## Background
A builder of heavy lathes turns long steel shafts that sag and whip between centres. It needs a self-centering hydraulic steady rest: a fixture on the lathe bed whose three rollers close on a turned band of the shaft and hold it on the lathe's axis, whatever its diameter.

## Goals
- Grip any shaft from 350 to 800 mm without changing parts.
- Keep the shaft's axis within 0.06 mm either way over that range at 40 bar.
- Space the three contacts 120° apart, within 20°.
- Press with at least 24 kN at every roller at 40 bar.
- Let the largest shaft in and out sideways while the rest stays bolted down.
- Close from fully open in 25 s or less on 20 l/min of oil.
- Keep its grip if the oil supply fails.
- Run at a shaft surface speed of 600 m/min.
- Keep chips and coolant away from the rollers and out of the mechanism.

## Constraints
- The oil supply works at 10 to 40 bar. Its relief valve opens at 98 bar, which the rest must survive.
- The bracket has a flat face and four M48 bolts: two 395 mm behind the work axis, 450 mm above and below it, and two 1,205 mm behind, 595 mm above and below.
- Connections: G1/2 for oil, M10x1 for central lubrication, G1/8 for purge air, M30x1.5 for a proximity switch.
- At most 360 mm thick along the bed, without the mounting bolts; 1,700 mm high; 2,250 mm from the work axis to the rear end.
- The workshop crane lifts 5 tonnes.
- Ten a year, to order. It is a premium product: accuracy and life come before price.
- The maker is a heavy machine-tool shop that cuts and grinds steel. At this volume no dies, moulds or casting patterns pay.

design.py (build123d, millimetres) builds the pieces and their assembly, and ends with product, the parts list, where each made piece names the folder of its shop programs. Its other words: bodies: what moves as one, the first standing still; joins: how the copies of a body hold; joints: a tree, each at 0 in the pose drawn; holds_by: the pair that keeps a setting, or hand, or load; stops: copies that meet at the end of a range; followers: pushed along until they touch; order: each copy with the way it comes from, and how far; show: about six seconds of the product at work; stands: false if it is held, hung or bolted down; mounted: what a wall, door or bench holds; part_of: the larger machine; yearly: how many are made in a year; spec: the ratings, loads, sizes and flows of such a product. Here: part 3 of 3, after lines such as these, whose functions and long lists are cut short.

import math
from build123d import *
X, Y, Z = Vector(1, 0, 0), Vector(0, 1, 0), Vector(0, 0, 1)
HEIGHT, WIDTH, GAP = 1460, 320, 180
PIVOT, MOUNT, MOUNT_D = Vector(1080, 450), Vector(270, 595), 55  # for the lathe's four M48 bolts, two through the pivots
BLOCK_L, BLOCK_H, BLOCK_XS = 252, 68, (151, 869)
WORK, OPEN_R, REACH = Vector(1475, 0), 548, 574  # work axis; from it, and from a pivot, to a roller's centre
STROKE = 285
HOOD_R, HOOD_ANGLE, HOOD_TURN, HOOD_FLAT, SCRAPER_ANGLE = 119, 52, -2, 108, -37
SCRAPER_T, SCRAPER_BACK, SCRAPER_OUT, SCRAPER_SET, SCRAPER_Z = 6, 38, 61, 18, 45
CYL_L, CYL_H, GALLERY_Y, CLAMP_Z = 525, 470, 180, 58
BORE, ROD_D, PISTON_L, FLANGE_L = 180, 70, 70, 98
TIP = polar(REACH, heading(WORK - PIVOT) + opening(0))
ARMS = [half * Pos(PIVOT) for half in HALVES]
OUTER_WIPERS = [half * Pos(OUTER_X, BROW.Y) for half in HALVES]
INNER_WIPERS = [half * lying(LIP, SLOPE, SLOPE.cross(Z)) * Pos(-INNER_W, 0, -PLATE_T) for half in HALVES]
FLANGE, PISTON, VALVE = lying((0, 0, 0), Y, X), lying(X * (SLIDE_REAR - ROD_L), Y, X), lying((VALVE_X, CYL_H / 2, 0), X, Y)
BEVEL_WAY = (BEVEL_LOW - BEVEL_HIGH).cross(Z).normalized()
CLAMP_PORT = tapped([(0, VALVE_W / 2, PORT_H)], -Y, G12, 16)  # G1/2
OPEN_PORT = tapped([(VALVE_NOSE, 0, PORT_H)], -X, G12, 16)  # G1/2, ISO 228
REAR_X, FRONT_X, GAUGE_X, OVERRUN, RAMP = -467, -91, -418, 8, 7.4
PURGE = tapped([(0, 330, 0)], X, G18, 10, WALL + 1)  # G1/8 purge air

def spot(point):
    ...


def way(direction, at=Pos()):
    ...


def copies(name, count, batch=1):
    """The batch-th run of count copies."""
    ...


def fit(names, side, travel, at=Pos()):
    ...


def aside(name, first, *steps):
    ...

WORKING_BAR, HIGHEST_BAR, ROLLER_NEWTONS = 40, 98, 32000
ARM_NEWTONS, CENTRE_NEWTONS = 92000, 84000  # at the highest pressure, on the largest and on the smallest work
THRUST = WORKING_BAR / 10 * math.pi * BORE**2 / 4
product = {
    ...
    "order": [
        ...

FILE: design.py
        fit("Window plate-1", X, 40), fit(copies("Window screw", 4), X, 50),
        fit(copies("Scraper strip", 2), X, 20), fit(copies("Strip sleeve", 8), X, 20), fit(copies("Strip screw", 8), X, 30),
        *[step for n, at in enumerate(INNER_WIPERS, 1) for step in (fit(f"Inner wiper-{n}", Z, 30, at), fit(copies("Inner wiper screw", 3, n), Z, 30, at))],
        *[step for n, at in enumerate(OUTER_WIPERS, 1) for step in (
            aside(f"wiper {n}", f"Outer wiper-{n}", fit(f"Wiper lip-{n}", -Y, 20, at)), fit(f"@wiper {n}", Y, 40, at),
            fit(copies("Outer wiper screw", 6, n)[:4], Y, 40, at), fit(copies("Outer wiper screw", 6, n)[4:], -BEVEL_WAY, 40, at))],
        fit(copies("Lifting block", 2), Y, 30), fit(copies("Block screw", 12), Y, 120),
    ],
    "show": [{"move": {"upper scraper": SCRAPER_SET, "lower scraper": SCRAPER_SET}, "seconds": 0.5},
             {"move": {"clamp": STROKE}, "seconds": 2.5},
             {"move": {"centre roller": 720, "upper roller": 720, "lower roller": -720}, "seconds": 1, "steady": True},
             {"move": {"clamp": 0}, "seconds": 2.5}],
    "stands": False,
    "mounted": ["Cover-1", "Body-1"],  # the cover lies on the bracket; the rear bolts bear on the body, the front ones on the axles
    "part_of": "lathe",
    "spec": {
        "size": [WIDTH, CYL_L + PIVOT.X + TIP.X + HOOD_R, HEIGHT + BLOCK_H],
        "grams": 4350000,
        "mates": [["Valve block-1", "G1/2 port", spot((VALVE * Pos(port["holes"][0])).position), way(-port["along"], VALVE)] for port in (CLAMP_PORT, OPEN_PORT)]
        + [["Body-1", "G1/8 port", spot(PURGE["holes"][0]), way(-X)], ["Body-1", "M10x1"], ["Body-1", "M30x1.5"], ["Lifting block-1", "M36"]],
        "work": [{"drive": "clamp", "by": "fluid", "out": "upper arm", "travel": 29, "newtons": ROLLER_NEWTONS * REACH, "rated": THRUST}],
        "loads": [{"in": "Cylinder-1", "bar": HIGHEST_BAR}, {"on": "Roller-3", "newtons": CENTRE_NEWTONS, "way": way(-X)},
                  *[{"on": f"Roller-{n}", "newtons": ARM_NEWTONS, "way": way((PIVOT + TIP - WORK).normalized(), ARMS[n - 1])} for n in (1, 2)]],
        "flows": [{"of": "hydraulic oil", "bar": WORKING_BAR, "in": spot((VALVE * Pos(port["holes"][0] + port["along"] * 5)).position), "out": spot(room), "bore": 6}
                  for port, room in ((CLAMP_PORT, (REAR_X, 0, CLAMP_Z)), (OPEN_PORT, (-FLANGE_L - 20, BORE / 3, 0)))],
    },
}
